**Background**

Hot-stamped car pressings are too hard for ordinary trimming dies, so suppliers trim them by laser. A young machine builder wants to offer them a two-station 3D laser cutting cell with a six-axis arm hung from a gantry. Its first customers need cells at work before their next car model starts, and it then expects to build 20 a year.

**Goals**

- Trim the flanges of a B-pillar 1,312 mm long, 384 mm wide and 1.4 mm thick, weighing 3.3 kg, to within 0.5 mm. The pillar has a 12.1 mm hole and a 12.1 x 16 mm slot to locate it.
- Let a person load one pillar while the other is cut, and swap the two within 5 s once the arm is clear.
- Present the pillar between 650 and 1,050 mm above the floor.
- Carry 20 kg on an ISO 9409-1-63-4-M6 tool flange.
- Hold every arm axis when the power fails.

**Constraints**

- Floor space 5 x 5 m, including all that moves in the swap; height 3.5 m; mass 3.5 t; anchored to a plain hall floor.
- 380 V three-phase, with 4 kW for the drives.
- The 3 kW cutting head is bought. Its fibre runs unbroken to the laser, together with gas, water and signal lines, and should not bend tighter than 60 mm in radius.
- Sparks must be stopped between cut and loader, from 600 to 1,100 mm above the floor. The customer supplies the light-tight room and the light curtain.
- Two-shift work in sparks and metal dust.
- A middle-priced product: dearer than a plain robot cell, well below a five-axis laser machine.
- The maker has a general machine shop with sheet-metal work, welding, machining, printing and assembly. It can call on the usual foundries, forges, moulders, platers, steel stockists and drive suppliers.

**Design reasoning**

## What a 1.3 m pillar asks of the arm

The far end of the front flange puts the wrist 0.69 m out from the shoulder and 1.23 m below it: √(0.69² + 1.23²) = 1.41 m. I make the upper arm 790 mm. The forearm is 835 mm, set 250 mm below the elbow, so the wrist reaches 790 + √(835² + 250²) = 1,662 mm.

The 20 kg load weighs 196 N. I size the axes for its centre 100 mm in front of the flange and 50 mm off the twist axis, which is √(200² + 50²) = 206 mm from the bend axis. The actual tool weighs about 5.5 kg without its lead.

| Choice | Taken | Alternative | Why it loses |
|---|---|---|---|
| Swap | Table turning 180° | Sideways shuttle | Three 1,460 mm table lengths plus two 250 mm feet take 4,880 of the 5,000 mm, and the loading place moves each cycle |
| Arm's mount | Fixed at midspan | Carriage along the beams | The arm already reaches 250 mm further than the cut asks; a carriage adds an axis and a moving lead |
| Head's lead | Through hollow joints | Hose outside the arm | A slack loop would swing among sparks, fixtures and posts |

## Hanging the arm without a soft frame

Two 320 mm I-beams span 4,000 mm between post centres, with ten cross members. The arm, about 280 kg, loads each beam with 1,375 N: FL³/48EI = 0.08 mm of sag, with I = 1.1 × 10⁸ mm⁴.

Sideways the posts bend about their weak axis. Clamped at both ends, four give 48EI/L³ = 1,500 N/mm with I = 2.8 × 10⁶ mm⁴, so a 500 N push from the swinging arm moves the frame 0.3 mm. I add no braces, to keep the front open, so the controller must limit acceleration while cutting to hold the push under 300 N.

The arm's seat is milled after the top frame is welded. Four M16 on a 300 mm square hold the arm. The shoulder's peak torque adds 3,100 / (2 × 0.3) = 5.2 kN to a screw.

## Torque at each joint

Link masses are estimates: upper arm 50 kg, elbow 31, forearm 13, wrist 3.

| Axis | Needed, N m | Rated / peak, N m | Drive |
|---|---|---|---|
| Waist | 1,300 gives 7.6 rad/s² on 50×0.55² + 31×1.09² + 13×1.44² + 3×1.81² + 20×2.02² = 170 kg m², turret and rotors aside | 1,300 / 3,100 | 2.7 kW, 129:1 |
| Shoulder | 9.81 × (50×0.4 + 31×0.94 + 13×1.29 + 3×1.66 + 20×1.87) = 1,060 | 1,300 / 3,100 | 2.7 kW, 129:1 |
| Elbow | 9.81 × (31×0.15 + 13×0.5 + 3×0.87 + 20×1.08) = 347 | 440 / 1,030 | 1 kW, 133:1 |
| Roll | 196 × 0.206 + 2 for the wrist = 42 | 66 / 190 | 400 W, 90:1 |
| Bend | 42 | 44 / 96 | 400 W, 80:1 |
| Twist | 196 × 0.05 = 10 | 33 / 73 | 400 W, 45:1 |
| Table | 1,300 gives 1.6 rad/s² on 820 kg m² | 1,300 / 3,100 | 2.7 kW, 133:1 |

Hollow cycloidal reducers drive the four heavy axes, and hollow strain wave units the wrist. At each joint one side is screwed to the reducer's case and the other to its output, so the reducer's own bearing carries the load. The bend and twist motors sit in the forearm, 280 and 395 mm behind the wrist, and drive it by belts. The twist shaft passes through the bend reducer to a bevel pair. Shims set each bevel pair's backlash.

Soft steel pins stop the waist, shoulder and elbow past their ranges. They bend in a crash and are then renewed.

## One unbroken lead from gantry to nozzle

The lead enters through the mounting plate and runs down the waist, shoulder, elbow and roll axes, through tubes of 57, 57, 46 and 44 mm bore. It then passes under the wrist motors in a liner and crosses the bend axis beside the wrist's hub, which leaves the middle free. It leaves through the twist axis. Between upper arm and tool nothing grips it, so that length shares the twist. Three stays hold the head's bracket 68 mm off the collision mount, and the lead turns in where a fourth would stand.

## Swapping parts and stopping sparks

At 60°/s the half turn takes 180/60 + 1.05/1.6 = 3.7 s. An overrun carries 450 J into a buffer rated for 690 J. The screen's tips sweep a 1,800 mm radius, in under the gantry, so the table turns only with the arm parked above the screen.

The table's top face is at 572 mm, and the fixture raises the pillar to between 760 and 921 mm. Two pins locate it, and four magnets hold its ends down.

## Pieces for twenty cells a year

| Pieces | Material | Process, and what it asks |
|---|---|---|
| Gantry posts and beams | S235 | Rolled sections bought cut; welded |
| Arm base, turret, upper arm, table housing | Cast iron | Sand casting: draft, cores, milled seats |
| Elbow and roll housings, forearm, belt and cable covers | A356 | Sand casting, to keep the outer arm light |
| Wrist housing, roll gear case | 6061-T6 | Milled from the block: small, with many close bores |
| Shafts, cable tubes, tool flange, locating pins | 42CrMo4 | Turned; journals, seal lands and the pins' fits ground |
| Table frame | S235 | Sawn tube, welded; hub seat milled afterwards |
| Table tops, contour plates, screen | S235 | Laser-cut flat plate |
| Hood, elbow and motor covers, funnel, lead liner, port covers | PA12 | Powder printing: no tool to pay for |
| Stop pins | S355 | Turned and left soft |

Sand patterns suit this number; a die-casting tool would not pay.

## Bought parts, wiring and access

Motors, reducers, gears, bearings, belts, seals, sensors, collision mount and cutting head are bought. The wires lie loose in a silicone sleeve, so each twists by itself. The connector plate on the base comes 150 mm out on service loops. Hatches open over the forearm's plugs and the upper arm's cables.

Assembly order:

1. Weld and machine the top frame, and set it on the posts.
2. Build turret, base and upper arm with their drives.
3. Add elbow, forearm and wrist; fit the harness and close their covers.
4. Hang the arm, fit the head, thread its lead and close the upper arm's covers.
5. Level the table's base, then add drive, frame, tops, fixtures and screen.

## Check against the brief

The model doesn't yet bar the poses that bend the fibre too tightly.

| Target | Verdict |
|---|---|
| Edge within 0.5 mm | Not shown, and to be tested; 0.46 mm by calculation so far. Pin tips of 12.0 mm leave 0.1 mm of play, and as the cut starts 435 mm beyond pins 354 mm apart, the edge there can shift 0.05 + 0.1 × 435/354 = 0.17 mm, where 11.9 mm tips would allow 0.35 mm; waist gear backlash gives 0.32/(72 × 59) × 1,140 = 0.09 mm; frame sway comes on top, and a 500 N push would make it 0.3 mm. So the controller must keep the arm's push while cutting under 300 N, which sways the frame 300/1,500 = 0.2 mm: 0.17 + 0.09 + 0.2 = 0.46 mm. That may slow the corners. The arm's own give, the reducers' lost motion and the backlash of the other axes and the table aren't in the sum and have to be worked out before release; if they pass the 0.04 mm left, the rear posts need bracing |
| Swap within 5 s | Met: 3.7 s at rated torque |
| Pillar at 650–1,050 mm | Met: 760–921 mm |
| 20 kg on the ISO flange | Not shown at the bend: with its centre 100 mm in front of the flange and 50 mm off the twist axis, it takes 42 of 44 N m, on an estimated wrist mass and without the lead's pull. Both must be measured before release; further out, it carries less |
| Hold without power | Met by calculation: brakes hold 2,320 N m at the shoulder against 1,060, 800 at the elbow against 347, 144 at the roll and 128 at the bend against 42, 72 at the twist against 10; the waist lifts nothing |
| 5 x 5 m | Met: 4.33 x 4.38 m with the screen's sweep; the controller zones to keep the arm inside aren't in the model yet |
| Height 3.5 m | Met: 3,045 mm |
| Mass 3.5 t | Met on estimates of 2.85 to 3.1 t; to be weighed |
| 380 V, 4 kW | 380 V met; 4 kW is an estimate, to be tested: the arm's motors are rated 7.6 kW together, so a cap on their draw has to be worked out |
| Fibre radius 60 mm | Missed with two axes at their ends together: about 36–45 mm. Before release the controller must bar those poses; how far short of the ends has to be worked out, and the arm loses some freedom there |
| Sparks stopped to 1,100 mm | Met: the screen spans 353–1,253 mm, and screws fill every hole in its panels, as open holes of 8 or 16 mm would let sparks through |
| Two-shift work | To be tested in sparks and dust, once the life of reducers, belts and lead is worked out |
| Middle price | Not costed; needs suppliers' quotes |
| Ready for the next car model | Not shown: delivery times must be asked |
| Loading during the cut | Two stations with a screen between allow it, once the arm's zones are set |
| Plain hall floor | Not shown: the pull on the 22 M20 anchors has to be worked out |

Open points:

- At the ends of the ranges the lead also twists about twice what is usual for lasting service. The controller must narrow those ranges, or a lead be found that bears it.
- The head meets the forearm at about 128° of bend, though the axis turns to 140°.
- The shoulder meets the front beam at about 136° when it faces the table. Controller zones must still be set to guard both places.
- The fitter must set the lead's last free length, 154 mm between clamp and grip, within 1 mm.

design.py (build123d, millimetres) builds the pieces and their assembly, and ends with product, the parts list, where each made piece names the folder of its shop programs. Its other words: bodies: what moves as one, the first standing still; joins: how the copies of a body hold; joints: a tree, each at 0 in the pose drawn; stops: copies that meet at the end of a range; couples: gears, screws, belts and cables; order: each copy with the way it comes from, and how far; show: about six seconds of the product at work; stands: false if it is held, hung or bolted down; mounted: what a wall, door or bench holds; yearly: how many are made in a year; spec: the ratings, loads, sizes and flows of such a product; drives: what moves each axis; tools: tool points with their payload; harnesses: wires and cables with their ends, holds and runs, cut to length; tolerances: datums, sizes and fits that matter, by piece. Part 1 of 6:

FILE: design.py
"""Two-station 3D laser cutting cell: a six-axis arm hangs under a four-post gantry, over an indexing table."""

import functools
import math
from collections import defaultdict, namedtuple

from build123d import *


# ---------------------------------------------------------------- Gantry
Section = namedtuple("Section", "name height width web flange root length")  # hot-rolled I-beams, GB/T 706; flanges at their mean thickness
POST = Section("I25a", 250, 116, 8, 13, 10, 2660)
LONG_BEAM = Section("I32a", 320, 130, 9.5, 15, 11.5, 4160)
BEAM_Y, BEAM_HOLES, BEAM_HOLES_AT = 500, (18, 530), (320, 63)  # two holes in the front beam's web: diameter and span, and their middle from the beam's
CROSS, CROSS_COPE = Section("I18", 180, 94, 6.5, 10.7, 8.5, 2 * BEAM_Y - LONG_BEAM.web), 14  # the cope clears the long beam's root
POST_X, POST_Y = 2000, 450
FOOT, CAP, PAD = (250, 450, 20), (160, 290, 20), (250, 250, 25)
PAD_X = 2040
ANCHOR_D, ANCHOR_SPAN = 22, (180, 380)  # for M20 floor anchors
CAP_SCREW_SPAN = (100, 100)
CROSS_PITCH, CROSS_COUNT = 395, 8
MOUNT_PLATE, MOUNT_CORNER_SPAN = (680, 460, 25), (530, 410)
MOUNT_SEAT, GANTRY_EARTH_AT = (380, 1), (-290, 80)  # width and depth of the arm's seat, milled after welding
CAP_Z = FOOT[2] + POST.length
BEAM_Z = CAP_Z + CAP[2] + PAD[2]
CROSS_Z = BEAM_Z + LONG_BEAM.flange
MOUNT_Z = CROSS_Z - MOUNT_PLATE[2] + MOUNT_SEAT[1]

# ---------------------------------------------------------------- Arm: the axes
SHOULDER_DROP, SHOULDER_OUT, UPPER_ARM, ELBOW_DROP, FOREARM, WRIST_TO_FLANGE = 525, 150, 790, 250, 835, 100
TWIST_ANGLE = 15
WAIST = Vector(0, 0, MOUNT_Z)
SHOULDER = WAIST + (0, -SHOULDER_OUT, -SHOULDER_DROP)
ELBOW = SHOULDER + (0, 0, -UPPER_ARM)
ROLL = ELBOW + (0, 0, -ELBOW_DROP)
WRIST = ROLL + (0, -FOREARM, 0)
FLANGE = WRIST + (0, -WRIST_TO_FLANGE, 0)

# ---------------------------------------------------------------- Drives
Ring = namedtuple("Ring", "pcd count m length")  # a circle of cap screws
# A reducer's z runs from its case's mounting face toward the output face at `front`.
Reducer = namedtuple("Reducer", "flange_d flange_t body_d back front out_d in_d bore in_end case out hub cord")
LARGE_REDUCER = Reducer(256, 25, 210, 44, 42, 190, 104, 80, -49, Ring(234, 12, 10, 45), Ring(140, 12, 12, 35), Ring(92, 4, 5, 20), 3)
ELBOW_REDUCER = Reducer(185, 20, 150, 34, 36, 134, 78, 58, -39, Ring(168, 12, 8, 35), Ring(100, 12, 8, 30), Ring(68, 4, 4, 20), 3)
# The hollow hat-type strain wave units have their catalogue output faces, tapped outside the teeth: size 32 has 16 M5 on 100, size 20 has 16 M3 on 62.
ROLL_REDUCER = Reducer(150, 10, 122, 12, 36, 110, 62, 56, -38, Ring(137, 8, 6, 20), Ring(100, 16, 5, 20), None, 2)
BEND_REDUCER = Reducer(90, 16, 75, 3, 34, 70, 28, 19.03, -17, Ring(84, 12, 3, 25), Ring(62, 16, 3, 30), None, 0)
TWIST_REDUCER = Reducer(104, 8, 86, 10, 36, 80, 52, 47, -27, Ring(95, 8, 4, 16), Ring(70, 8, 4, 16), None, 2)
# A motor's z runs from its flange face along the shaft.
Motor = namedtuple("Motor", "side flange_t pilot_d pilot_h screws shaft_d shaft_l collar key stator brake encoder rotor_d")
LARGE_MOTOR = Motor(130, 12, 110, 5, Ring(145, 4, 8, 25), 24, 38, 8, 8, 110, 38, 27, 76)
ELBOW_MOTOR = Motor(90, 10, 80, 3, Ring(100, 4, 6, 20), 19, 32, 5, 6, 85, 32, 25, 52)
WRIST_MOTOR = Motor(60, 7, 50, 3, Ring(70, 4, 4, 12), 14, 30, 10, 5, 62, 25, 18, 34)
WRIST_SOCKET_Y = -8  # the wrist motor's sockets stand off its middle
MOTOR_CORD = 2  # the O-ring under a motor's pilot, squeezed by a fifth
Gear = namedtuple("Gear", "teeth width bore hub_d hub_l key")
MODULE, BACKLASH = 2, 0.1
LARGE_WHEEL, LARGE_PINION = Gear(72, 18, 72, 0, 0, 0), Gear(33, 20, 24, 44, 11, 8)
ELBOW_WHEEL, ELBOW_PINION = Gear(52, 17, 54, 0, 0, 0), Gear(23, 19, 19, 36, 10, 6)
ROLL_GEAR = Gear(25, 12, 14, 28, 10, 5)
SHIM = 0.5  # behind each bevel gear: a pack picked from 0.1 to 1.0, in steps of 0.05, that sets backlash and tooth contact
Bevel = namedtuple("Bevel", "module teeth mate width bore hub_d back key")  # z runs out from the cone's apex
TABLE_PINION, TABLE_WHEEL = Bevel(4, 20, 45, 24, 24, 56, 134 - SHIM, 8), Bevel(4, 45, 20, 24, 72, 130, 57, 0)
ROLL_PINION, ROLL_WHEEL = Bevel(2.5, 20, 36, 9, 14, 34, 56, 5), Bevel(2.5, 36, 20, 9, 62, 80, 40, 4)
TWIST_PINION, TWIST_WHEEL = Bevel(1.5, 32, 48, 6, 12, 22, 44, 4), Bevel(1.5, 48, 32, 6, 52, 62, 36, 4)
# A keyed seat on each strain wave reducer's input: its diameter, the z of its shoulder, and the key's width and length
INPUT_SEATS = {ROLL_REDUCER: (ROLL_WHEEL.bore, SHIM - 16, ROLL_WHEEL.key, 16), BEND_REDUCER: (BEND_REDUCER.in_d, -4, 4, 10), TWIST_REDUCER: (TWIST_WHEEL.bore, SHIM - 14, TWIST_WHEEL.key, 10)}
BEARING_6002, BEARING_6800, JOURNAL_FIT, SEAT_FIT = (15, 32, 9), (10, 19, 5), 0.005, 0.01  # journals k5, seats H7
CIRCLIP, CIRCLIP_GROOVE, CIRCLIP_DEPTH = (27.5, 33.6, 1.2), (33.7, 1.3), 4  # DIN 472 32 x 1.2
CROSS_SEAL = (12, 19, 5)  # DIN 3760
Tube = namedtuple("Tube", "d bore seat_d seat_l length")
LARGE_TUBE, ELBOW_TUBE = Tube(65, 57, 63, 15, 109), Tube(50, 46, 49, 11, 92)
ROLL_TUBE, WRIST_TUBE, TABLE_TUBE = Tube(48, 44, 47, 12, 148), Tube(40, 35, 39, 7, 67), Tube(65, 57, 63, 11, 213)
SEAL_LAND, TUBE_BUSH = 20, (1, 4, 12)  # the bush's wall, rim and spigot
Drive = namedtuple("Drive", "reducer motor wheel pinion tube room_d room wall")
LARGE_DRIVE = Drive(LARGE_REDUCER, LARGE_MOTOR, LARGE_WHEEL, LARGE_PINION, LARGE_TUBE, 162, 69, 16)
ELBOW_DRIVE = Drive(ELBOW_REDUCER, ELBOW_MOTOR, ELBOW_WHEEL, ELBOW_PINION, ELBOW_TUBE, 118, 58, 12)
PULLEY_TEETH, PULLEY_D, PULLEY_RIM_D, PULLEY_HUB_D, PULLEY_W, BELT_W, BELT_T = 28, 43.4, 48, 26, 13, 9, 1.7  # HTD 5M
PLAY, BOND_GAP, LEAD_IN, DRAFT, TOOLING_D = 0.04, 0.06, 0.5, 0.05, 8.5
SEAL_LEAD_IN = (1.5, 2.6)  # out and deep, opening wider than a reducer's O-ring; 30 degrees, as the steepest chamfer mill cuts it
PITCH = {3: 0.5, 4: 0.7, 5: 0.8, 6: 1, 8: 1.25, 10: 1.5, 12: 1.75, 16: 2}
CLEAR = {3: 3.4, 4: 4.5, 5: 5.5, 6: 6.6, 8: 9, 10: 11, 12: 13.5, 16: 17.5}
HEAD = {3: 5.5, 4: 7, 5: 8.5, 6: 10, 8: 13, 10: 16, 12: 18, 16: 24}  # ISO 4762
WASHER = {4: (4.3, 9, 0.8), 6: (6.4, 12, 1.6), 8: (8.4, 16, 1.6), 12: (13, 24, 2.5)}  # ISO 7089
KEY_RISE = {3: 1.2, 4: 1.5, 5: 2, 6: 2.5, 8: 3}  # DIN 6885 A, above the shaft

# ---------------------------------------------------------------- Links
# An outline is a list of corner circles (u, v, radius), anticlockwise; a negative radius is a hollow corner.
# Base, from the middle of its mounting face
BASE_FOOT, BASE_FOOT_T, BASE_BOLT_SPAN, BASE_H = 343, 27, (300, 300), 190
BASE_OUTLINE = [(0, 0, 136), (100, 245, 22), (-100, 245, 22)]
BASE_ROOM = [(0, 0, 124), (98, 194, 16), (-98, 194, 16)]  # its mouth lies wholly under the mounting plate, and is shut with flange sealant
BASE_BAY, BASE_ROOF_T = [(-94, 166, 16), (94, 166, 16), (94, 232, 16), (-94, 232, 16)], 12  # the connectors' bay, under a cast roof
BASE_FLOOR, BASE_REAR, BASE_DOWELS = -166, 262, [(-156, -40), (156, 40)]
CONNECTOR_PLATE, CONNECTOR_Z, CONNECTOR_WINDOW, CONNECTOR_SCREW_SPAN = (220, 150, 5), -104, (184, 116, 12), (202, 132)
Socket = namedtuple("Socket", "x window screw_span columns rows")
POWER_SOCKET, SIGNAL_SOCKET, INSERT_DEPTH = Socket(-70, (35, 86), (32, 103), 4, 10), Socket(70, (35, 65), (32, 83), 6, 7), 12  # Han 16B and 10B panel housings
BATTERY_BOX, BATTERY_SCREW_SPAN, BATTERY_LEAD_Z, BATTERY_HOLE_D, LUG_T = (66, 112, 34), 124, -50, 10, 5.2
ENCODER_BOARD, BOARD_T, BOARD_EDGE, STANDOFF_H = (84, 80), 1.6, 5, 10
BASE_POST, EARTH_AT, EARTH_BAR, EARTH_RISE, EARTH_PITCH = (15, 112), (-68, 150), (76, 10, 12), 20, 7
# Hard stops of waist and shoulder: a dog strikes a ductile pin 42 above its socket, and bends it with 42 kN and 1,750 N m
# At full speed and stretch, rotors included, the waist's 1,110 J bend it 36 degrees and the shoulder's 760 J 25; the dog holds it to 55. It is then renewed.
STOP_PIN, STOP_SOCKET_L, STOP_RELIEF = (28, 102), 48, (62, 20)
ARM_DOG, ARM_DOG_SUNK, ARM_DOG_SCREW_SPAN = (24, 64, 20), 6, 42
# The elbow's stop is a smaller pin under a buffer sleeve, in the side plate's port; at each end of the range a lug cast on the upper arm meets it
ELBOW_STOP_PIN, ELBOW_SOCKET_L, STOP_SLEEVE_D = (18, 80), 30, 32
ELBOW_STOP_BOSS_R, ELBOW_STOP_WEB = 24, (-88, -38, 8)  # the socket's boss, and where it runs into the reducer's rim
ELBOW_LUGS, ELBOW_LUG_X = [[(-54, 57, 8), (-40, 66, 8), (-40, 108, 8), (-64.5, 108, 8)], [(36, 69, 8), (47.5, 61, 8), (58, 112, 8), (36, 112, 8)]], 113  # from the elbow's centre
# Turret, from the middle of the base's mounting face
TURRET_TOP, TURRET_PARTING, TURRET_DISC_T = -226, 23, 91
WAIST_STOP, WAIST_DOG = (TURRET_PARTING, -165), (-TURRET_PARTING, 165)
TURRET_DISC = [(0, 0, 135), (TURRET_PARTING, 110, 30), (0, 0, 135), (-105, 0, 88), (*WAIST_STOP, 40)]
WAIST_MOTOR_AT, SHOULDER_MOTOR_AT, ELBOW_MOTOR_AT = (-105, 0), (-84, 63), (60, -45)  # from each joint's axis
CHEEK = [(0, 0, 137), (205, 250, 24), (180, 272, 24), (-118, 272, 24), (-150, 50, 24)]  # from the shoulder's axis
CHEEK_POCKETS = [[(-106, 178, 10), (-62, 178, 10), (-22, 200, 10), (-22, 268, 10), (-100, 268, 10)], [(40, 168, 10), (140, 108, 10), (160, 184, 10), (40, 184, 10)]]
CHEEK_FACE, CHEEK_FLOOR, SHOULDER_FACE, SHOULDER_RING_R = 106, 40, 110, 131
SHOULDER_STOP_R, SHOULDER_STOP_ANGLES, STOP_BOSS_R = 166, (20, 100), 38
TURRET_POST = (-15, -450)
# Upper arm, from the shoulder's centre; rows are z, inner x, outer x, half width
ARM_PARTING, ARM_CHAMFER = 165, 26
ARM_ROWS = [
    (-20, 149, 192, 108), (-55, 149, 204, 106), (-88, 149, 218, 100), (-130, 149, 218, 91), (-180, 149, 218, 83), (-240, 149, 218, 78),
    (-560, 130, 218, 75), (-696, 124, 218, 74), (-712, 124, 208, 74), (-730, 124, 180, 74), (-772, 124, 170, 74),
]
ARM_ROOM_ROWS = [(-60, 172, 206, 33), (-86, 170, 206, 34), (-108, 168, 207, 56), (-125, 158, 209, 74), (-180, 158, 209, 70), (-240, 158, 209, 66), (-560, 139, 209, 62), (-686, 134, 209, 62), (-704, 134, 168, 50), (-750, 134, 166, 28)]
Hub = namedtuple("Hub", "z r inner seat floor outer room_d hole_d barrel dish")  # barrel and dish: stations (x, growth) of its outside, and of the recess round its room
SHOULDER_HUB = Hub(0, 112, 146, 152, 168, 197, 166, 80, ((180, -0.5), (187, -7), (204, -8), (208, -10), (210, -14)), ((197, 2), (200, 5), (211, 8), (232, 9)))
ELBOW_HUB = Hub(-UPPER_ARM, 77, 111, 116, 130, 174, 120, 64, ((171, -2), (177, -6), (181, -11)), ((174, 1), (182, 3), (220, 16)))
ELBOW_COVER, ELBOW_COVER_SCREWS, PORT_D = [(59.6, 177), (54, 177), (50, 174), (16, 174), (13, 178), (0, 178)], Ring(78, 3, 4, 50), 25  # its dished face: radius, x
# The shoulder's recess is open; a hood covers the leads on their way from its middle into the arm. Its crown is (x, z) along that way.
HOOD, HOOD_WALL, HOOD_CROWN = [(0, 0, 45), (0, -100, 34)], 2.5, [(178, 48), (187, 22), (199, -6), (207, -30), (210, -52), (210, -140)]
HOOD_POST = (28, -39)  # holds the arm's harness off the bore's edge, and under the head's lead
HOOD_FOOT, HOOD_SCREWS = (56, 3), (0, 90, 180)  # its flange's radius and thickness, and the screws' angles
ARM_PAD, ARM_PAD_Z, ARM_PAD_X, ARM_PAD_HOLES = (148, 30), -111, 230, 110
ARM_BOSS = (50, -148, 15)  # an eyebolt's seat, closed by a screw
ARM_WINDOW, ARM_WINDOW_Z, ARM_COVER_X = (38, 440), -430, 221
CABLE_COVER, CABLE_COVER_SCREWS = (76, 530, 18), (60, 160)
ARM_POST, ARM_POST_X, ARM_EARTH, ARM_EARTH_X, EARTH_COLLAR = (5, -250), 156, (5, -365), 149, 6
# Elbow, from its centre
ELBOW_FACE, ELBOW_LEG_X, LEG_SEAT_X, LEG_PAD_TOP = 80, 46, 69, -112
ELBOW_CHEEK = [(0, 0, 99), (*ELBOW_MOTOR_AT, 64)]
ELBOW_LEG = [(-55, -40, 20), (-100, -52, -12), (-168, -76, 12), (-168, -158, 12), (-66, -158, 12), (-22, -78, 12)]
LEG_PAD = [(-170, -161, 6), (-66, -161, 6), (-66, LEG_PAD_TOP - 7, 6), (-170, LEG_PAD_TOP - 7, 6)]
LEG_SCREWS = [(y, z) for y in (-162, -75) for z in (-122, -154)]  # M12 at 40 kN, 130 MPa under their washers: friction alone holds 1,100 N m
LEG_DOWELS = [(-140, -138), (-97, -138)]
SIDE_PLATE, SIDE_PLATE_T = [(-112, 86, 6), (-126, 86, 6), (-214, -44, 8), (-160, -98, 8), (-82, -98, 8), (-82, -76, 8), (-86, -15, -20)], 6
SIDE_PLATE_SCREWS, COVER_SCREWS, SIDE_PORT = [(-148, -86), (-92, -88)], [(-124, 55), (-128, -30), (-190, -38)], (-106, -54)
MOTOR_COVER, MOTOR_COVER_WALL = ((-100, ELBOW_FACE), (-236, -106), (-55, 98)), 4
MOTOR_COVER_SLOT = (24, 104)  # just passes the roll motor's two sealed plugs
GUARD, GUARD_Z, GUARD_LIP, GUARD_SCREWS = (116, 84, 4), 62, 32, [(-20, 84), (20, 84)]
ELBOW_POST, ELBOW_EARTH, ELBOW_HOLDING_SCREWS = (-42, -76), (-66, -44), Ring(170, 3, 8, 80)
# Roll housing and its gear case, from the point of the roll axis that lies under the elbow's centre
ROLL_HALF, ROLL_CHAMFER, ROLL_REAR, ROLL_FACE, ROLL_TOP, ROLL_ROOM_D, ROLL_WALL = 74.5, 30, -55, -181, 145, 112, 15
ROLL_SHAFT_AT, ROLL_MOTOR_AT, GEAR_CASE_AT = (0, -125), (-40, -155), (-20, -140)
GEAR_CASE_D, GEAR_CASE_H, GEAR_CASE_FLOOR, GEAR_POCKET_D, STEM_D, STEM_L = 128, 41, 8, 60, 46, 81
LID_T, LID_SPIGOT_D, LID_SPIGOT_H, LID_PLAY = 6, 120, 2, 0.1
GEAR_CASE_RIM = GEAR_CASE_H - 0.3  # the lid seats on its spigot, where its screws are
LID_LONG_SCREWS, LID_SHORT_SCREWS = [(0, -171), (-34, -95)], [(26, -155), (-64, -112)]
# Forearm, from the wrist's centre
NECK = [(40, 505), (52, 545), (52, 556), (44, 566), (44, 603), (60, 604.5), (60, 621)]  # radius, y, as cast; its waist makes room for the flange's screws and their key
NECK_FACE = (44.5, 607, 5)  # the flange's front, under the screws' heads: inner radius, y, and the cutter's width
NECK_BORE = 60
MOTOR_BOX, MOTOR_BOX_HALF = [(-38, 247, 12), (66, 247, 12), (66, 494, 12), (22, 512, 12), (-38, 512, 12)], 48
MOTOR_ROOM, MOTOR_ROOM_HALF, MOTOR_WINDOW = ((-43, 52), (242, 504)), 42, ((243, 465), 36)
SIDE_ARM, SIDE_ARM_X, SIDE_ARM_RIM = [(0, 0, 60), (465, 0, 60)], (54, 86), 10
TRAY_FLOOR, LEDGE, LEDGE_FROM, BEND_FACE, MOTOR_PLATE_X = 66, 74, 215, 62, 72
BEND_MOTOR_Y, TWIST_MOTOR_Y = 280, 395  # belts 700-5M and 930-5M
MOTOR_PLATE, MOTOR_PLATE_SCREW_SPAN, BELT_ADJUST = (84, 96, 5), (56, 83), 6
BELT_X = (82, 97)
BELT_COVER_TOP, BELT_COVER_SEAT, WRIST_CAP_R, WRIST_CAP_X = 116, 92, 45, 124
FAIRING, BEAD_Y, BEAD = [(20, 0, 40), (98, 0, 38)], (300, 440), (8, 1.5)  # behind the wrist's cap; two beads across the cover
HATCH, HATCH_AT, HATCH_Z, HATCH_SCREW_SPAN = (62, 230, 2), (2, 398), 51, (52, 200)
FOREARM_POST, FOREARM_EARTH = (-31, 490), (33, 486)
# The head's lead passes under the wrist motors in a keel, through a liner with a bell mouth
KEEL, KEEL_HALF, KEEL_WALL = [(247, -20, 12), (247, -61, 12), (470, -33, 40), (544, -40, 12), (544, -20, 12)], 26, 6
LINER, LINER_Z, LINER_FLARE = (28, 34, 205), -48, 65  # bore, outside, length; degrees that its mouth opens
BELL_R, BELL_THROAT, BELL_LIP, BELL_WALL = 60, 15, 32, 3  # a bell mouth opens on the first radius for so many degrees, then on its lip's
# Wrist housing, from the wrist's centre: a drum round the hollow twist axis, on a hub beside it, so that the lead has the middle to itself
WRIST_R, WRIST_FRONT, WRIST_REAR, WRIST_ROOM_D = 52, -50, -10, 77
WRIST_HUB_R, WRIST_HUB_X, WRIST_SIDE, PINION_ROOM = 46, 20, 50, (53, 29)  # the pinion's room: its diameter, and the x of its floor
FUNNEL_BORE, FUNNEL_FLARE, FUNNEL_FLAT, FUNNEL_SCREWS = 32, 150, 16.5, [(-32, -32), (-32, 32)]  # the bell mouth behind the drum, over which the lead bends
FUNNEL_CHEEK = [(52, -28, 18), (70, -27, 4), (34, -5, 4)]
FLANGE_D, FLANGE_PCD, FLANGE_PILOT, FLANGE_PIN = 80, 63, 40, 6  # ISO 9409-1-63-4-M6, with its pilot bored through
FLANGE_TURN = -TWIST_ANGLE - 45
# Tool, from the middle of the flange's face, z up along the beam
SENSOR_D, SENSOR_L, SENSOR_SCREWS = 84, 36, Ring(64, 4, 6, 90)
SENSOR_BORE, SENSOR_GRIP, SENSOR_SOCKET = 46, (35, 8), (46, 16)  # its clamp's bore and end; its socket from the axis and from the flange
LEAD_GRIP_BORE, LEAD_GRIP_L = 20, 12  # the slit insert by which that clamp grips the head's lead
BRACKET_T, SLIDE_SCREW_SPAN = 15, (44, 150)
STAY_D, STAY_L, STAY_SUNK = 16, 72, 2
CONDUIT_CLAMP, CONDUIT_CLAMP_AT, CONDUIT_SCREW_SPAN = (24, 70, 27), (110, 65), 52  # one half; radius and angle from the twist axis
SLIDE, BEAM_OUT, NOZZLE_DROP, HEAD_TOP, HEAD_TRAVEL = (64, 58, 190), 230, 165, 120, 15
PLUG_GUARD, GLAND_CUP = ((34, 200), (42, 214), (38, 300), (44, 350)), (38, 45)  # over the fibre's plug: diameters up to their heights; the conduit's cup in its top
# The clamp of the head's lead on the gantry: a ring that stands `out` from the screw in its foot
Holder = namedtuple("Holder", "bore mouth d length out")
GANTRY_CLAMP, HOLDER_FOOT, HOLDER_EAR, LEAD_HOLE_D = Holder(22, 26, 36, 24, 40), (28, 8), 10, 40

# ---------------------------------------------------------------- Indexing table, from its axis on the floor
TABLE = Vector(0, -1900, 0)
FLOOR_PLATE, FLOOR_CORNER, FLOOR_ANCHORS = (1070, 1250, 25), 200, (980, 350)
LEVEL_PLATE, LEVEL_CORNER, SIDE_SCREW_SPAN = (890, 1100, 25), 55, (800, 390)
LEVEL_END_SPAN, JACK_OFFSET = (400, 980), 40  # each hold-down screw locks the jack screw beside it
BED_Z = FLOOR_PLATE[2] + LEVEL_PLATE[2]
HOUSING_SIDE = [(338, 268, 20), (370, 152, -12), (352, 118, 20), (350, 86, -8)]  # the foot's edge beside the frame, with a lug at each end of the locating bar
HOUSING_FOOT = [(-236, -268, 20), *[(x, -y, r) for x, y, r in HOUSING_SIDE], *HOUSING_SIDE[::-1], (-236, 268, 20), (-236, 140, 20), (-150, 100, -20), (-150, -100, -20), (-236, -140, 20)]
LOCATING_BAR, LOCATING_BAR_X, LOCATING_SCREW_SPAN = (25, 176, 20), 356, 130
HOUSING_FOOT_T, HOUSING_SCREW_SPAN, HOUSING_R, HOUSING_TOP, HOUSING_FLOOR = 17, (450, 520), 137, 257, 84
FOOT_Z = BED_Z + HOUSING_FOOT_T
TABLE_MOTOR_X, TABLE_MOTOR_Z = -142, 153
# An overrun at full speed, 450 J, squeezes a buffer by about 65 with 25 kN
STOP_R, STOP_POST, DOG, BUFFER = 370, (60, 100, 240), (40, 90, 105), (100, 100)
BUFFER_Z, STOP_GAP, SWITCH_GAP, SWITCH_STAND, BARREL_L, SENSOR_NUT_T = 238, 4, 3, 17, 60, 6
TABLE_SOCKET, TABLE_SOCKET_SCREW_SPAN, TABLE_SOCKET_AT = (120, 57, 56), (132, 45), (-60, 480)  # Han 24B surface housing
HUB_PLATE_D, HUB_PLATE_T, HUB_PLATE_HOLES = 800, 25, (450, 150)
FRAME, FRAME_Z, FRAME_TUBE = (1340, 1140), 320, (80, 200, 6, 12)
INNER_TUBE_X, CROSS_TUBE_Y, CABLE_HOLE_D, CABLE_HOLE_Z = 375, 360, 20, 490
SIDE_TUBE_VENTS = {"+X": [(-185, 70), (-85, -60)], "-X": [(85, 50)]}
FRAME_TOP = FRAME_Z + FRAME_TUBE[1]
SIDE_TUBE_X, END_TUBE_Y = (FRAME[0] - FRAME_TUBE[0]) / 2, (FRAME[1] - FRAME_TUBE[0]) / 2
SUPPORT, SUPPORT_X, SUPPORT_Z = Section("I20a", 200, 100, 7, 11.4, 9, 765), 585, 415
SUPPORT_HOLE = (14, 22)  # in the web at mid-length: diameter, and height over the middle
FRAME_PAD, END_PLATE, END_SCREW_SPAN = (140, 160, 20), (150, 230, 15), (100, 100)
SPACER_D, SPACER_H, SPACER_Y = 50, 42, (735, 1315)
TOP, STATION_Y = (1460, 780, 15), 1030
TOP_Z = SUPPORT_Z + SUPPORT.height / 2 + SPACER_H
GRID, GRID_Y = (148, 50, 8, 3), 305
STATION_POST_Y = 670
CONTOUR_T, CONTOUR_Y, CONTOUR_SCREWS = 10, 104, (-480, -240, 240, 480)
FIXTURE_DOWEL_X, TOP_EARTH_AT, HUB_EARTH_AT, BED_EARTH_AT = 430, (-40, 280), (0, 190), (90, 480)
CONTOUR_TOOLING = [(-560, 40), (560, 40)]  # holes that hold a plate on the router
CONTOUR_HOLES = [(-325, 138, 230), (72, 138, 200), (392, 130, 184)]
FRONT_CONTOUR = [(-636, 3, 3), (636, 3, 3), (624, 140, 16), (614, 172, -12), (577, 172, 16), (551, 224, -31), (489, 248, 26), (135, 177, 104), (-73, 437, -192), (-322, 130, 153), (-541, 109, 99)]
BRIDGE, BRIDGE_X, PIN_L, PIN_Y = (40, 20), (-120, 234), 122, 34
REST_X, REST_Y, REST_D, REST_L, MAGNET = (-550, 575), (-30, 80), 20, 130, (20, 6)  # four magnetic rests under the crown's ends
PART_SENSOR_Y, PART_SENSOR_STAND, SENSOR_TUBE = 70, 30, (11, 18, 312)
# Workpiece, a hat section with a ledge in each wall: x, height of the crown, half width of the crown, half width over the flanges, depth
WORKPIECE = [
    (-600, 316, 118, 178, 44), (-530, 325, 84, 144, 50), (-458, 335, 62, 120, 54), (-380, 341, 52, 106, 52), (-302, 345, 46, 98, 48), (-146, 349, 42, 90, 38), (-90, 349, 41, 88, 36), (-21, 349, 40, 87, 34),
    (114, 339, 40, 86, 32), (213, 322, 40, 86, 32), (255, 322, 40, 86, 36), (385, 291, 42, 89, 32), (489, 260, 52, 100, 30), (525, 249, 68, 116, 28), (551, 241, 94, 140, 26), (592, 233, 112, 156, 22),
]
# Its ends step across the whole width: up to a lip for the sill, and over a ridge down to a tongue for the roof rail
SILL_END = [(-642, 330, 140, 192, 6), (-620, 330, 132, 188, 8), (-608, 315, 122, 182, 30)]
ROOF_END = [(600, 246, 120, 158, 20), (614, 246, 124, 160, 16), (620, 236, 126, 160, 12), (630, 235, 128, 160, 10), (642, 210, 128, 160, 6), (646, 209, 128, 160, 6), (648, 209, 50, 78, 6), (662, 208, 48, 74, 6), (670, 194, 48, 74, 6)]
WORKPIECE_Y, WORKPIECE_T, WORKPIECE_WALL = 50, 1.4, (5, 8, 5)  # the wall's run: down from the crown, the ledge, down to the flange
CROWN_BEADS, BEAD_SECTION = [(-458, -302), (-21, 114), (385, 489)], (20, 5)  # from and to along the crown; half width and depth
WORKPIECE_HOLES = [(-575, 75, 26), (-575, -40, 22), (-555, 112, 14), (-500, -5, 24), (-380, 0, 20), (-220, 10, 22), (-180, -20, 16), (-50, 12, 18), (150, 5, 36), (320, 0, 22), (430, 0, 20), (540, 45, 22), (545, -45, 22)]
WALL_HOLES = [(-560, 24), (-470, 20), (-340, 22), (-165, 14), (60, 12), (400, 12)]  # x and diameter, through both walls
SCREEN, SCREEN_Z, SCREEN_NOTCH, SCREEN_GAP = (1799, 900, 6), 353, (677, 533), 2
SEAM_STRIP, SEAM_SCREW_SPAN, SILL_LAP, SILL_PLAY = (80, 690, 3), (44, 300), 30, 1  # behind the panels' seam and their notch
SILL_SCREWS = [(120, 548), (500, 548), (692, 400)]
UPRIGHT, UPRIGHT_FOOT, UPRIGHT_FOOT_Y, UPRIGHT_SCREWS = (50, 20, 470), (70, 76, 10), 10, (60, 240, 420)
DECK, DECK_Y, DECK_SCREW_SPAN, DECK_HOLES = (750, 180, 4), 300, (720, 120), [(-145, -60), (145, -60), (220, 70), (270, 25)]
BOX, BOX_Y, BOX_T, BOX_FOOT, BOX_SCREW_SPAN = (680, 176, 140), -118, 2, 55, (750, 90)
BLANK, BLANK_X, BLANK_SCREW_SPAN, BLANK_WINDOW, BOX_PORT = (72, 112, 3), (-280, 115, 195, 275), 96, (40, 60), (-115, 64, 32)
BLANK_CROWN, BLANK_WALL = (64, 82, 10), 2.5
BOX_STRIP, BOX_STRIP_Y, BOX_STRIP_SCREWS = (680, 54, 3), 89, (200, 75)  # over the lid's rear edge, up to the screen; its screws' pitch and y
BOX_VENT, BOX_SPARE_GLAND, GLAND_HOLE_D = (195, 25), (-15, 92), 25  # on the lid's top, and in its right end
BOX_CABLE_HOLE, STATION_BOARD, STATION_BOARD_AT = (0, 45, 32), (70, 50), (-180, 0)
TIE_MOUNT, HUB_TIE, BOX_TIES, BED_TIES = (19, 19, 6), (0, 120), [(-75, 42), (-65, 10), (-65, -15)], {"tunnel": (-12, 345, BED_Z), "bond": (12, 345, BED_Z), "rear": (305, 230, FOOT_Z), "front": (305, -230, FOOT_Z), "turned": (70, -440, BED_Z)}


# ================================================================ Shared features
WAYS = {"+X": Vector(1, 0, 0), "-X": Vector(-1, 0, 0), "+Y": Vector(0, 1, 0), "-Y": Vector(0, -1, 0), "+Z": Vector(0, 0, 1), "-Z": Vector(0, 0, -1)}
UP = (Align.CENTER, Align.CENTER, Align.MIN)
MIDDLE = [(0, 0)]
# A machined feature: it starts at `level` on a face that looks along `way`; spots are (y, z), (x, z) or (x, y).
Cut = namedtuple("Cut", "kind way level d depth spots")


def sign(way):
    return 1 if way[0] == "+" else -1


def opposite(way):
    return {"+": "-", "-": "+"}[way[0]] + way[1]


def point(way, level, spot=(0, 0)):
    u, v = spot
    return Vector({"X": (level, u, v), "Y": (u, level, v), "Z": (u, v, level)}[way[1]])


def facing(way, level=0, spot=(0, 0), toward=(1, 0)):
    """The plane at that spot which looks along way."""
    return Plane(origin=point(way, level, spot), x_dir=point(way, 0, toward), z_dir=WAYS[way])


def across(axis, level=0):
    """The sketch plane square to an axis whose coordinates are those of spots."""
    return facing({"X": "+X", "Y": "-Y", "Z": "+Z"}[axis], level)


def shifted(spots, by):
    return [(s[0] + by[0], s[1] + by[1], *s[2:]) for s in spots]


def polar(r, degrees):
    return r * math.cos(math.radians(degrees)), r * math.sin(math.radians(degrees))


def bearing_of(spot):
    return math.degrees(math.atan2(spot[1], spot[0]))


def circle_of(ring, centre=(0, 0), turn=0):
    return shifted([polar(ring.pcd / 2, turn + (k + 0.5) * 360 / ring.count) for k in range(ring.count)], centre)


def grid(du, dv, nu=2, nv=2, centre=(0, 0)):
    return shifted([((i - (nu - 1) / 2) * du, (k - (nv - 1) / 2) * dv) for i in range(nu) for k in range(nv)], centre)


def oblong(w, h, r, centre=(0, 0)):
    return shifted([(a * (w / 2 - r), b * (h / 2 - r), r) for a, b in ((-1, -1), (1, -1), (1, 1), (-1, 1))], centre)


def tangents(circles, grow=0):
    """For each corner of an outline: where it begins, its middle, where it ends, its centre and its radius."""
    circles = [(u, v, r + grow) for u, v, r in circles]
    out = [bearing_of((b[0] - a[0], b[1] - a[1])) - math.degrees(math.acos((a[2] - b[2]) / math.dist(a[:2], b[:2]))) for a, b in zip(circles, circles[1:] + circles[:1])]
    corners = []
    for k, (u, v, r) in enumerate(circles):
        sweep = (out[k] - out[k - 1]) % 360 - 360 * (r < 0)
        corners.append((*shifted([polar(r, out[k - 1] + sweep * f) for f in (0, 0.5, 1)], (u, v)), (u, v), r))
    return corners


def outline(circles, axis="Z", level=0, grow=0):
    with BuildSketch(across(axis, level)) as sketch:
        if len(circles) == 1:
            with Locations(circles[0][:2]):
                Circle(circles[0][2] + grow)
        else:
            corners = tangents(circles, grow)
            with BuildLine():
                for k, corner in enumerate(corners):
                    Line(corners[k - 1][2], corner[0])
                    ThreePointArc(*corner[:3])
            make_face()
    return sketch.sketch


def polygon(points, axis="Z", level=0):
    with BuildSketch(across(axis, level)) as sketch:
        with BuildLine():
            Polyline(*points, close=True)
        make_face()
    return sketch.sketch


def prism(circles, axis, start, end, grow=0, mode=Mode.ADD):
    extrude(outline(circles, axis, start, grow), end - start, dir=WAYS["+" + axis], mode=mode)


def tapered(circles, axis, *stations, mode=Mode.ADD):
    """An outline lofted through stations (level, growth): a cast form with its draft and chamfers."""
    loft([outline(circles, axis, level, grow) for level, grow in stations], ruled=True, mode=mode)


def core_out(hollows):
    for hollow in hollows:
        tapered(*hollow, mode=Mode.SUBTRACT)


def block(x, y, z, mode=Mode.ADD):
    with Locations((sum(x) / 2, sum(y) / 2, sum(z) / 2)):
        Box(abs(x[1] - x[0]), abs(y[1] - y[0]), abs(z[1] - z[0]), mode=mode)


def rod(d, start, end, axis="Z", spot=(0, 0), mode=Mode.ADD):
    prism([(*spot, d / 2)], axis, start, end, mode=mode)


def stepped(start, *steps, edge=LEAD_IN):
    """A turned profile (radius, z) from steps (diameter, up to z), with both ends chamfered; edge is negative in a bore."""
    points = []
    for d, end in steps:
        slight = bool(points) and 0.012 < abs(d / 2 - points[-1][0]) < 0.1
        points += [(d / 2, start + slight), (d / 2, end)]
        start = end
    (r0, z0), (r1, z1) = points[0], points[-1]
    return [(r0 - edge, z0), (r0, z0 + abs(edge)), *points[1:-1], (r1, z1 - abs(edge)), (r1 - edge, z1)] if edge else points


def turned(outside, inside=None, mode=Mode.ADD):
    inside = inside or [(0, outside[0][1]), (0, outside[-1][1])]
    revolve(polygon([*outside, *inside[::-1]], "Y"), Axis.Z, mode=mode)


def pilot_hole(kind, d, depth):
    """Diameter and depth of the drilled hole under a thread or a reamed hole."""
    return (round(d - PITCH[d], 2), depth + 3 * PITCH[d]) if "tap" in kind else (d - 0.2, depth + 2)


@functools.cache
def cutter(kind, d, depth):
    with BuildPart() as tool:
        if kind == "pocket":
            prism(oblong(*d), "Z", 0, -depth)
        elif "seat" in kind:
            out, deep = SEAL_LEAD_IN if kind == "sealed seat" else (LEAD_IN, LEAD_IN)
            turned([(d / 2, -depth), (d / 2, -deep), (d / 2 + out, 0)])
        elif kind in ("blind tap", "blind ream", "jig ream"):
            core, deep = pilot_hole(kind, d, depth)
            depth = deep - 0.2 if kind == "jig ream" else depth  # in a jig the reamer goes to the bottom
            revolve(polygon([(0, -deep - core / 2 * math.tan(math.radians(20))), (core / 2, -deep), (core / 2, -depth), (d / 2, -depth), (d / 2, 0), (0, 0)], "Y"), Axis.Z)
        elif kind == "blind drill":
            turned([(d / 2, -depth), (d / 2, 0)], [(0, -depth - d / 2 * math.tan(math.radians(31))), (0, 0)])
        else:
            rod(d, 0, -depth)
    return tool.part


def machine(cuts):
    for cut in cuts:
        tool = cutter(cut.kind, cut.d, cut.depth)
        with Locations(*[facing(cut.way, cut.level, spot) for spot in cut.spots]):
            add(tool, mode=Mode.SUBTRACT)


def tooling(way, level, depth, spots):
    """Holes for the screws that hold a large piece on the machine."""
    return Cut("drill", way, level, TOOLING_D, depth, spots)


def thread_depth(ring, grip):
    return math.ceil(ring.length - grip + 1.6 * PITCH[ring.m])


def plate(size, cuts=(), corner=0, radius=0):
    """A plate or a length of flat bar, standing on z = 0."""
    with BuildPart() as piece:
        with BuildSketch() as sketch:
            Rectangle(*size[:2])
            if corner:
                chamfer(sketch.vertices(), corner)
            if radius:
                fillet(sketch.vertices(), radius)
        extrude(amount=size[2])
        machine(cuts)
    return piece.part


def through(size, kind, d, spots):
    return Cut(kind, "+Z", size[2], d, size[2], spots)


# ================================================================ Gantry
CAP_CUTS = [through(CAP, "drill", CLEAR[16] + 1, grid(*CAP_SCREW_SPAN))]
PAD_CUTS = [through(PAD, "tap", 16, grid(*CAP_SCREW_SPAN, centre=(POST_X - PAD_X, POST_Y - BEAM_Y)))]
LEAD_HOLE = through(MOUNT_PLATE, "hole", LEAD_HOLE_D, MIDDLE)
MOUNTING_PLATE_CUTS = [
    Cut("tap", "-Z", 0, 16, MOUNT_PLATE[2], grid(*BASE_BOLT_SPAN) + grid(*MOUNT_CORNER_SPAN)),
    Cut("ream", "-Z", 0, 10, MOUNT_PLATE[2], BASE_DOWELS),
    Cut("tap", "-Z", 0, 8, MOUNT_PLATE[2], [(0, -GANTRY_CLAMP.out)]),
    Cut("blind tap", "-Z", 0, 6, 10, [GANTRY_EARTH_AT]),
]


def make_foot_plate():
    return plate(FOOT, [through(FOOT, "hole", ANCHOR_D, grid(*ANCHOR_SPAN))], radius=3)


def make_post_cap():
    return plate(CAP, CAP_CUTS, radius=3)


def make_beam_pad():
    return plate(PAD, PAD_CUTS, radius=3)


def make_mounting_plate():
    with BuildPart() as mount:
        add(plate(MOUNT_PLATE, [*MOUNTING_PLATE_CUTS, LEAD_HOLE], radius=3))
        Box(MOUNT_SEAT[0], MOUNT_PLATE[1], MOUNT_SEAT[1], align=UP, mode=Mode.SUBTRACT)
    return mount.part


# ================================================================ Arm: castings and covers
def plug_spots(drive, centre, motor_at):
    return shifted([polar(drive.room_d / 2 - 18, bearing_of(motor_at) + a) for a in (-100, 100)], centre)


def gear_room(drive, way, level, centre, motor_at, stock=1):
    """What a housing needs for one cycloidal drive: reducer seat, room for the gears, tube seat, grease ports and motor seat."""
    reducer, motor, s, back = drive.reducer, drive.motor, sign(way), opposite(way)
    floor, face, spot = level - s * drive.room, level - s * (drive.room + drive.wall), shifted([motor_at], centre)
    return [
        Cut("sealed seat", way, level, reducer.body_d, reducer.back + 1, [centre]),
        Cut("bore", way, level - s * (reducer.back + 1), drive.room_d, drive.room - reducer.back - 1, [centre]),
        Cut("seat", way, floor, drive.tube.seat_d, drive.wall + stock, [centre]),
        Cut("blind tap", way, level, reducer.case.m, thread_depth(reducer.case, reducer.flange_t), circle_of(reducer.case, centre)),
        Cut("blind tap", way, floor, 10, drive.wall + stock + 3, plug_spots(drive, centre, motor_at)),
        Cut("seat", back, face, motor.pilot_d, motor.pilot_h + 0.8 * MOTOR_CORD, spot),
        Cut("bore", back, face, MODULE * (drive.pinion.teeth + 6), motor.shaft_l + 4, spot),
        Cut("blind tap", back, face, motor.screws.m, drive.wall + 6, circle_of(motor.screws, spot[0], bearing_of(motor_at))),
    ]


def tie_seat(way, level, spot, kind="blind tap", depth=10):
    return [Cut("spot", way, level + 4 * sign(way), 16, 4, [spot]), Cut(kind, way, level, 6, depth, [spot])]


def dog_spots(centre=(0, 0)):
    return grid(0, ARM_DOG_SCREW_SPAN, 1, 2, centre)


def dog_seat(way, level, spot, wall):
    """The pocket's sides take the blow, and the screws only keep the dog from tipping."""
    return [
        Cut("pocket", way, level, (ARM_DOG[0] + 0.4, ARM_DOG[1] + 1, 6.3), ARM_DOG_SUNK, [spot]),
        Cut("tap", way, level - sign(way) * ARM_DOG_SUNK, 10, wall - ARM_DOG_SUNK, dog_spots(spot)),
    ]


def stop_sockets(way, level, spots):
    """A relief for the pin to bend in, over the socket that holds it."""
    return [Cut("bore", way, level, *STOP_RELIEF, spots), Cut("seat", way, level - sign(way) * STOP_RELIEF[1], STOP_PIN[0] + BOND_GAP, STOP_SOCKET_L, spots)]


STOP_PIN_PROFILE = stepped(0, STOP_PIN, edge=1)
STOP_PIN_CUTS = [Cut("blind tap", "+Z", STOP_PIN[1], 8, 12, MIDDLE)]  # for a puller
ELBOW_STOP_PIN_PROFILE = stepped(0, ELBOW_STOP_PIN, edge=1)
ELBOW_STOP_PIN_CUTS = [Cut("blind tap", "+Z", ELBOW_STOP_PIN[1], 6, 9, MIDDLE)]  # for a puller
ARM_DOG_SEAT = 9.5
ARM_DOG_CUTS = [Cut("spot", "+Z", ARM_DOG[2], HEAD[10] + 1, ARM_DOG[2] - ARM_DOG_SEAT, dog_spots()), Cut("drill", "+Z", ARM_DOG_SEAT, CLEAR[10], ARM_DOG_SEAT, dog_spots())]


def make_stop_pin():
    with BuildPart() as pin:
        turned(STOP_PIN_PROFILE)
        machine(STOP_PIN_CUTS)
    return pin.part


def make_elbow_stop_pin():
    with BuildPart() as pin:
        turned(ELBOW_STOP_PIN_PROFILE)
        machine(ELBOW_STOP_PIN_CUTS)
    return pin.part


def make_arm_stop_dog():
    return plate(ARM_DOG, ARM_DOG_CUTS, radius=7)


BASE_SEAT = TURRET_TOP + LARGE_REDUCER.front
BASE_CUTS = [
    Cut("drill", "+Z", 0, CLEAR[16], BASE_FOOT_T, grid(*BASE_BOLT_SPAN)),
    Cut("ream", "+Z", 0, 10, BASE_FOOT_T, BASE_DOWELS),
    Cut("spot", "+Z", BASE_FLOOR + 1, 22, 3, circle_of(LARGE_REDUCER.out)),
    Cut("spot", "+Z", BASE_FLOOR + 1, 22, 3, [BASE_POST, EARTH_AT]),
    Cut("spot", "-Z", -BASE_FOOT_T - 1, 28, 3, grid(*BASE_BOLT_SPAN)),
    Cut("seat", "-Z", -BASE_H, LARGE_REDUCER.out_d, BASE_H + BASE_SEAT, MIDDLE),
    Cut("seat", "-Z", BASE_SEAT, 96, BASE_FLOOR - BASE_SEAT + 1, MIDDLE),
    Cut("drill", "-Z", BASE_SEAT, CLEAR[12], BASE_FLOOR - BASE_SEAT, circle_of(LARGE_REDUCER.out)),
    Cut("tap", "-Z", -BASE_H, 6, BASE_H + BASE_FLOOR, [BASE_POST, EARTH_AT]),
    *dog_seat("-Z", -BASE_H, WAIST_DOG, BASE_H + BASE_FLOOR),
    Cut("pocket", "+Y", BASE_REAR, CONNECTOR_WINDOW, 24, [(0, CONNECTOR_Z)]),
    Cut("blind tap", "+Y", BASE_REAR, 5, 11, grid(*CONNECTOR_SCREW_SPAN, centre=(0, CONNECTOR_Z))),
]
BASE_TOOLING = [tooling("-Z", -BASE_FOOT_T, BASE_FOOT_T + 4, grid(310, 0, 2, 1, (0, 100)) + grid(180, 0, 2, 1, (0, -155)))]
BASE_HOLLOWS = [
    (BASE_ROOM, "Z", (4, 0), (BASE_FLOOR + 5, -5), (BASE_FLOOR, -10)),
    (BASE_BAY, "Z", (-BASE_ROOF_T, -5), (-BASE_ROOF_T - 4, -1), (BASE_FLOOR + 5, -5), (BASE_FLOOR, -10)),
]


def base_casting(stock=0):
    with BuildPart() as casting:
        tapered(oblong(BASE_FOOT, BASE_FOOT, 22), "Z", (stock, DRAFT * stock), (-BASE_FOOT_T, -0.7))
        tapered(BASE_OUTLINE, "Z", (stock, DRAFT * stock), (-BASE_H - stock, -4))
    return casting.part


def make_arm_base():
    with BuildPart() as base:
        add(base_casting())
        core_out(BASE_HOLLOWS)
        split(bisect_by=facing("+Y", BASE_REAR), keep=Keep.BOTTOM)
        machine(BASE_CUTS + BASE_TOOLING)
    return base.part


SHOULDER_AT = (-SHOULDER_OUT, -SHOULDER_DROP)
SHOULDER_STOPS = shifted([polar(SHOULDER_STOP_R, a) for a in SHOULDER_STOP_ANGLES], SHOULDER_AT)
WAIST_MOTOR_Z = TURRET_TOP - LARGE_DRIVE.room - LARGE_DRIVE.wall
SHOULDER_MOTOR_X = SHOULDER_FACE - LARGE_DRIVE.room - LARGE_DRIVE.wall
TURRET_CUTS = [
    Cut("pocket", "-Z", WAIST_MOTOR_Z - 7, (134, 134, 11), 7, [WAIST_MOTOR_AT]),
    Cut("bore", "-X", SHOULDER_MOTOR_X - 3, 172, 3, shifted([SHOULDER_MOTOR_AT], SHOULDER_AT)),
    *gear_room(LARGE_DRIVE, "+Z", TURRET_TOP, (0, 0), WAIST_MOTOR_AT, stock=7),
    *gear_room(LARGE_DRIVE, "+X", SHOULDER_FACE, SHOULDER_AT, SHOULDER_MOTOR_AT, stock=3),
    *stop_sockets("+Z", TURRET_TOP, [WAIST_STOP]),
    *stop_sockets("+X", SHOULDER_FACE, SHOULDER_STOPS),
    *tie_seat("-X", TURRET_PARTING + 1, TURRET_POST),
]
TURRET_TOOLING = [tooling("+Z", TURRET_TOP + 8, TURRET_DISC_T + 9, [(-40, -142), (-75, 100), (-180, 0)]), tooling("+X", CHEEK_FLOOR, CHEEK_FLOOR - TURRET_PARTING, [(-235, -340), (-95, -345), (-10, -348), (-12, -405)])]

TURRET_HOLLOWS = [(form, "Z", (TURRET_TOP - 32, -4), (TURRET_TOP - 36, 0), (TURRET_TOP - 60, 0), (TURRET_TOP - 64, -4)) for form in ([(*WAIST_MOTOR_AT, 64)], [(-60, -70, 30), (5, -95, 30), (55, -70, 30)])]
CHEEK_HOLLOWS = [(shifted([(-70, -20, 20), (104, 58, 16), (30, 102, 16), (-105, 122, 16), (-138, 50, 18)], SHOULDER_AT), "X", (53, -4), (57, 0), (71, 0), (75, -4))]


def turret_casting(stock=0):
    """A disc round the waist drive, and the cheek that hangs from it and carries the shoulder drive."""
    low, slope = TURRET_TOP - TURRET_DISC_T, math.tan(math.radians(1.2)) * 300
    with BuildPart() as casting:
        prism(TURRET_DISC, "Z", low, TURRET_TOP + 10)
        extrude(polygon([(TURRET_PARTING + 300 * k, low + slope * abs(k)) for k in (-1, 0, 1)] + [(TURRET_PARTING + 300 * k, TURRET_TOP + 5.8 - 0.86 * slope * abs(k)) for k in (1, 0, -1)], "Y"), 300, both=True, mode=Mode.INTERSECT)
        tapered(shifted(CHEEK, SHOULDER_AT), "X", (TURRET_PARTING, 0), (CHEEK_FACE - 8, -1.6), (CHEEK_FACE, -5))
        tapered([(*SHOULDER_AT, SHOULDER_RING_R)], "X", (CHEEK_FACE - 1, 0.3), (SHOULDER_FACE + stock, 0))
        for pocket in CHEEK_POCKETS:
            tapered(shifted(pocket, SHOULDER_AT), "X", (CHEEK_FLOOR, -5), (CHEEK_FLOOR + 3, -2), (CHEEK_FACE + 1, 0), mode=Mode.SUBTRACT)
        for angle in SHOULDER_STOP_ANGLES:
            tapered(shifted([(*polar(r, angle), STOP_BOSS_R) for r in (SHOULDER_RING_R - STOP_BOSS_R, SHOULDER_STOP_R)], SHOULDER_AT), "X", (TURRET_PARTING, 2), (SHOULDER_FACE + stock, 0))
    return casting.part


def make_turret():
    with BuildPart() as turret:
        add(turret_casting())
        split(bisect_by=facing("+Z", TURRET_TOP), keep=Keep.BOTTOM)
        core_out(TURRET_HOLLOWS + CHEEK_HOLLOWS)
        machine(TURRET_CUTS + TURRET_TOOLING)
    return turret.part


def hub_cuts(hub, reducer):
    at = [(0, hub.z)]
    return [
        Cut("seat", "-X", hub.inner, reducer.out_d, hub.seat - hub.inner, at),
        Cut("seat", "-X", hub.seat, hub.hole_d, hub.floor - hub.seat + 4, at),
        Cut("drill", "-X", hub.seat, CLEAR[reducer.out.m], hub.floor - hub.seat + 4, circle_of(reducer.out, at[0])),
        Cut("bore", "+X", hub.outer, hub.room_d, hub.outer - hub.floor, at),
    ]


SHOULDER_DOG = (0, -SHOULDER_STOP_R)
DOG_PAD, DOG_PAD_T = oblong(ARM_DOG[0] + 36, ARM_DOG[1] + 20, 12, SHOULDER_DOG), 24
CABLE_COVER_SPOTS = grid(*CABLE_COVER_SCREWS, 2, 4)
ELBOW_COVER_SPOTS = circle_of(ELBOW_COVER_SCREWS, turn=-30)
HOOD_SPOTS = [polar(HOOD_FOOT[0] - 5.5, angle) for angle in HOOD_SCREWS]
UPPER_ARM_CUTS = [
    Cut("blind tap", "+X", ELBOW_HUB.floor, 4, 9, shifted(ELBOW_COVER_SPOTS, (0, ELBOW_HUB.z))),
    Cut("blind tap", "+X", SHOULDER_HUB.floor, 4, 9, HOOD_SPOTS),
    Cut("blind tap", "+X", SHOULDER_HUB.floor, 6, 9, [HOOD_POST]),
    *hub_cuts(SHOULDER_HUB, LARGE_REDUCER),
    *hub_cuts(ELBOW_HUB, ELBOW_REDUCER),
    *dog_seat("-X", SHOULDER_HUB.inner, SHOULDER_DOG, DOG_PAD_T),
    Cut("blind tap", "+X", ARM_PAD_X, 8, 12, grid(ARM_PAD_HOLES, 0, 2, 1, (0, ARM_PAD_Z))),
    Cut("blind tap", "+X", ARM_PAD_X, 10, 14.5, [ARM_BOSS[:2]]),
    Cut("tap", "+X", ARM_COVER_X, 4, 12, shifted(CABLE_COVER_SPOTS, (0, ARM_WINDOW_Z))),
    *[cut for x, spot in ((ARM_POST_X, ARM_POST), (ARM_EARTH_X, ARM_EARTH)) for cut in (Cut("spot", "+X", x + 4, 25, 4, [spot]), Cut("tap", "-X", x - 9, 6, 9, [spot]))],
]
UPPER_ARM_TOOLING = [tooling("-X", 122, 40, grid(0, 115, 1, 4, (0, -452)))]


def arm_inner_side(z):
    (z0, x0, *_), (z1, x1, *_) = next(pair for pair in zip(ARM_ROWS, ARM_ROWS[1:]) if pair[1][0] < z)
    return x0 + (x1 - x0) * (z - z0) / (z1 - z0)


def arm_section(z, inner, outer, half):
    """Eight-sided, widest on the parting."""
    lean, edge = (ARM_PARTING - inner) * 0.6, min(ARM_CHAMFER, (outer - ARM_PARTING) / 2)
    side = [(inner, half - lean), (ARM_PARTING, half), (outer - edge, half - 1.5), (outer, half - 1.5 - edge)]
    return polygon([(x, -y) for x, y in side] + side[::-1], "Z", z)


def arm_room_section(z, inner, outer, half):
    edge = min(20, (outer - inner) * 0.36)
    side = [(inner, half - edge), (inner + edge, half), (outer - edge, half), (outer, half - edge)]
    return polygon([(x, -y) for x, y in side] + side[::-1], "Z", z)


def upper_arm_casting(stock=0):
    with BuildPart() as casting:
        loft([arm_section(*row) for row in ARM_ROWS], ruled=True)
        for hub in (SHOULDER_HUB, ELBOW_HUB):
            tapered([(0, hub.z, hub.r)], "X", (hub.inner - stock, -1.5), (ARM_PARTING, 0), *hub.barrel)
            tapered([(0, hub.z, hub.room_d / 2)], "X", *hub.dish, mode=Mode.SUBTRACT)
        tapered(DOG_PAD, "X", (SHOULDER_HUB.inner - stock, 0), (ARM_PARTING, 1))
        for lug in ELBOW_LUGS:
            tapered(shifted(lug, (0, ELBOW_HUB.z)), "X", (ELBOW_LUG_X, 0), (ARM_PARTING, 1))
        for form in (oblong(*ARM_PAD, 8, (0, ARM_PAD_Z)), [ARM_BOSS]):
            tapered(form, "X", (ARM_PARTING, 2), (ARM_PAD_X + stock, 0))
        tapered(oblong(*CABLE_COVER[:2], 20, (0, ARM_WINDOW_Z)), "X", (ARM_PARTING, 2), (ARM_COVER_X + stock, 0))
    return casting.part


def upper_arm_core(reach=ARM_COVER_X + 1):
    with BuildPart() as core:
        loft([arm_room_section(*row) for row in ARM_ROOM_ROWS], ruled=True)
        prism(oblong(*ARM_WINDOW, 18, (0, ARM_WINDOW_Z)), "X", 200, reach)
        tapered(DOG_PAD, "X", (SHOULDER_HUB.inner, 3), (SHOULDER_HUB.inner + DOG_PAD_T, 0), mode=Mode.SUBTRACT)
    return core.part


def make_upper_arm():
    with BuildPart() as arm:
        add(upper_arm_casting())
        add(upper_arm_core(), mode=Mode.SUBTRACT)
        machine(UPPER_ARM_CUTS + UPPER_ARM_TOOLING)
    return arm.part


def hood_body(wall):
    floor, top = SHOULDER_HUB.floor - wall, HOOD_CROWN[-1][0] + 1
    with BuildPart() as body:
        tapered(HOOD, "X", (floor, -wall), (top - 14, -1 - wall), (top - 5, -4 - wall), (top, -9 - wall))
        side = [(x - 1.1 * wall, z) for x, z in HOOD_CROWN]
        extrude(polygon([*side, (floor - 1, side[-1][1]), (floor - 1, side[0][1])], "Y"), HOOD_FOOT[0], both=True, mode=Mode.INTERSECT)
    return body.part


def make_shoulder_hood():
    floor = SHOULDER_HUB.floor
    with BuildPart() as hood:
        add(hood_body(0))
        rod(2 * HOOD_FOOT[0], floor, floor + HOOD_FOOT[1], "X")
        add(hood_body(HOOD_WALL), mode=Mode.SUBTRACT)
        rod(SHOULDER_HUB.room_d - 1, floor - 1, ARM_PAD_X, "X", mode=Mode.INTERSECT)
        machine([Cut("hole", "+X", floor + HOOD_FOOT[1], CLEAR[4] + 0.3, HOOD_FOOT[1], HOOD_SPOTS)])
    return hood.part


def make_elbow_cover():
    """A dished lid in the hub's mouth, on three legs."""
    floor, face = ELBOW_HUB.floor, ELBOW_HUB.outer
    with BuildPart() as cover:
        revolve(polygon([(0, face - 3), (ELBOW_COVER[0][0], face - 3), *ELBOW_COVER], "Y"), Axis.Z)
        for spot in ELBOW_COVER_SPOTS:
            rod(9, floor, face - 1, spot=spot)
        machine([Cut("hole", "+Z", face, CLEAR[4] + 0.3, face - floor, ELBOW_COVER_SPOTS)])
    return cover.part


COVER_SEAT = 6
CABLE_COVER_CUTS = [Cut("spot", "+Z", CABLE_COVER[2], 9, CABLE_COVER[2] - COVER_SEAT, CABLE_COVER_SPOTS), Cut("drill", "+Z", COVER_SEAT, CLEAR[4], COVER_SEAT, CABLE_COVER_SPOTS)]
CABLE_COVER_HOLLOWS = [(oblong(ARM_WINDOW[0] + 10, CABLE_COVER[1] - 24, 10), "Z", (-4, 0), (CABLE_COVER[2] - 8, -0.6), (CABLE_COVER[2] - 5, -3))]


def cable_cover_casting(stock=0):
    w, h, t = CABLE_COVER
    with BuildPart() as casting:
        tapered(oblong(w, h, 20), "Z", (-stock, DRAFT * stock), (8, -0.4), (t, -12))
    return casting.part


def make_cable_cover():
    with BuildPart() as cover:
        add(cable_cover_casting())
        core_out(CABLE_COVER_HOLLOWS)
        machine(CABLE_COVER_CUTS)
    return cover.part


ELBOW_MOTOR_X = ELBOW_FACE - ELBOW_DRIVE.room - ELBOW_DRIVE.wall
ELBOW_CUTS = [
    *gear_room(ELBOW_DRIVE, "+X", ELBOW_FACE, (0, 0), ELBOW_MOTOR_AT, stock=4),
    Cut("spot", "+X", ELBOW_FACE, WASHER[12][1] + 1, ELBOW_FACE - LEG_SEAT_X, LEG_SCREWS),
    Cut("drill", "+X", LEG_SEAT_X, CLEAR[12], LEG_SEAT_X - ELBOW_LEG_X, LEG_SCREWS),
    Cut("blind tap", "+X", ELBOW_FACE, 6, 12, SIDE_PLATE_SCREWS),
    Cut("seat", "+X", ELBOW_FACE, ELBOW_STOP_PIN[0] + BOND_GAP, ELBOW_SOCKET_L, [SIDE_PORT]),
    Cut("ream", "-X", ELBOW_LEG_X, 8, ELBOW_FACE - ELBOW_LEG_X, LEG_DOWELS),
    Cut("blind tap", "-X", ELBOW_MOTOR_X, 5, 12, GUARD_SCREWS),
    Cut("blind tap", "-X", ELBOW_MOTOR_X, 6, 10, [ELBOW_POST, ELBOW_EARTH]),
]
ELBOW_HOLDING = circle_of(ELBOW_HOLDING_SCREWS, turn=-30)
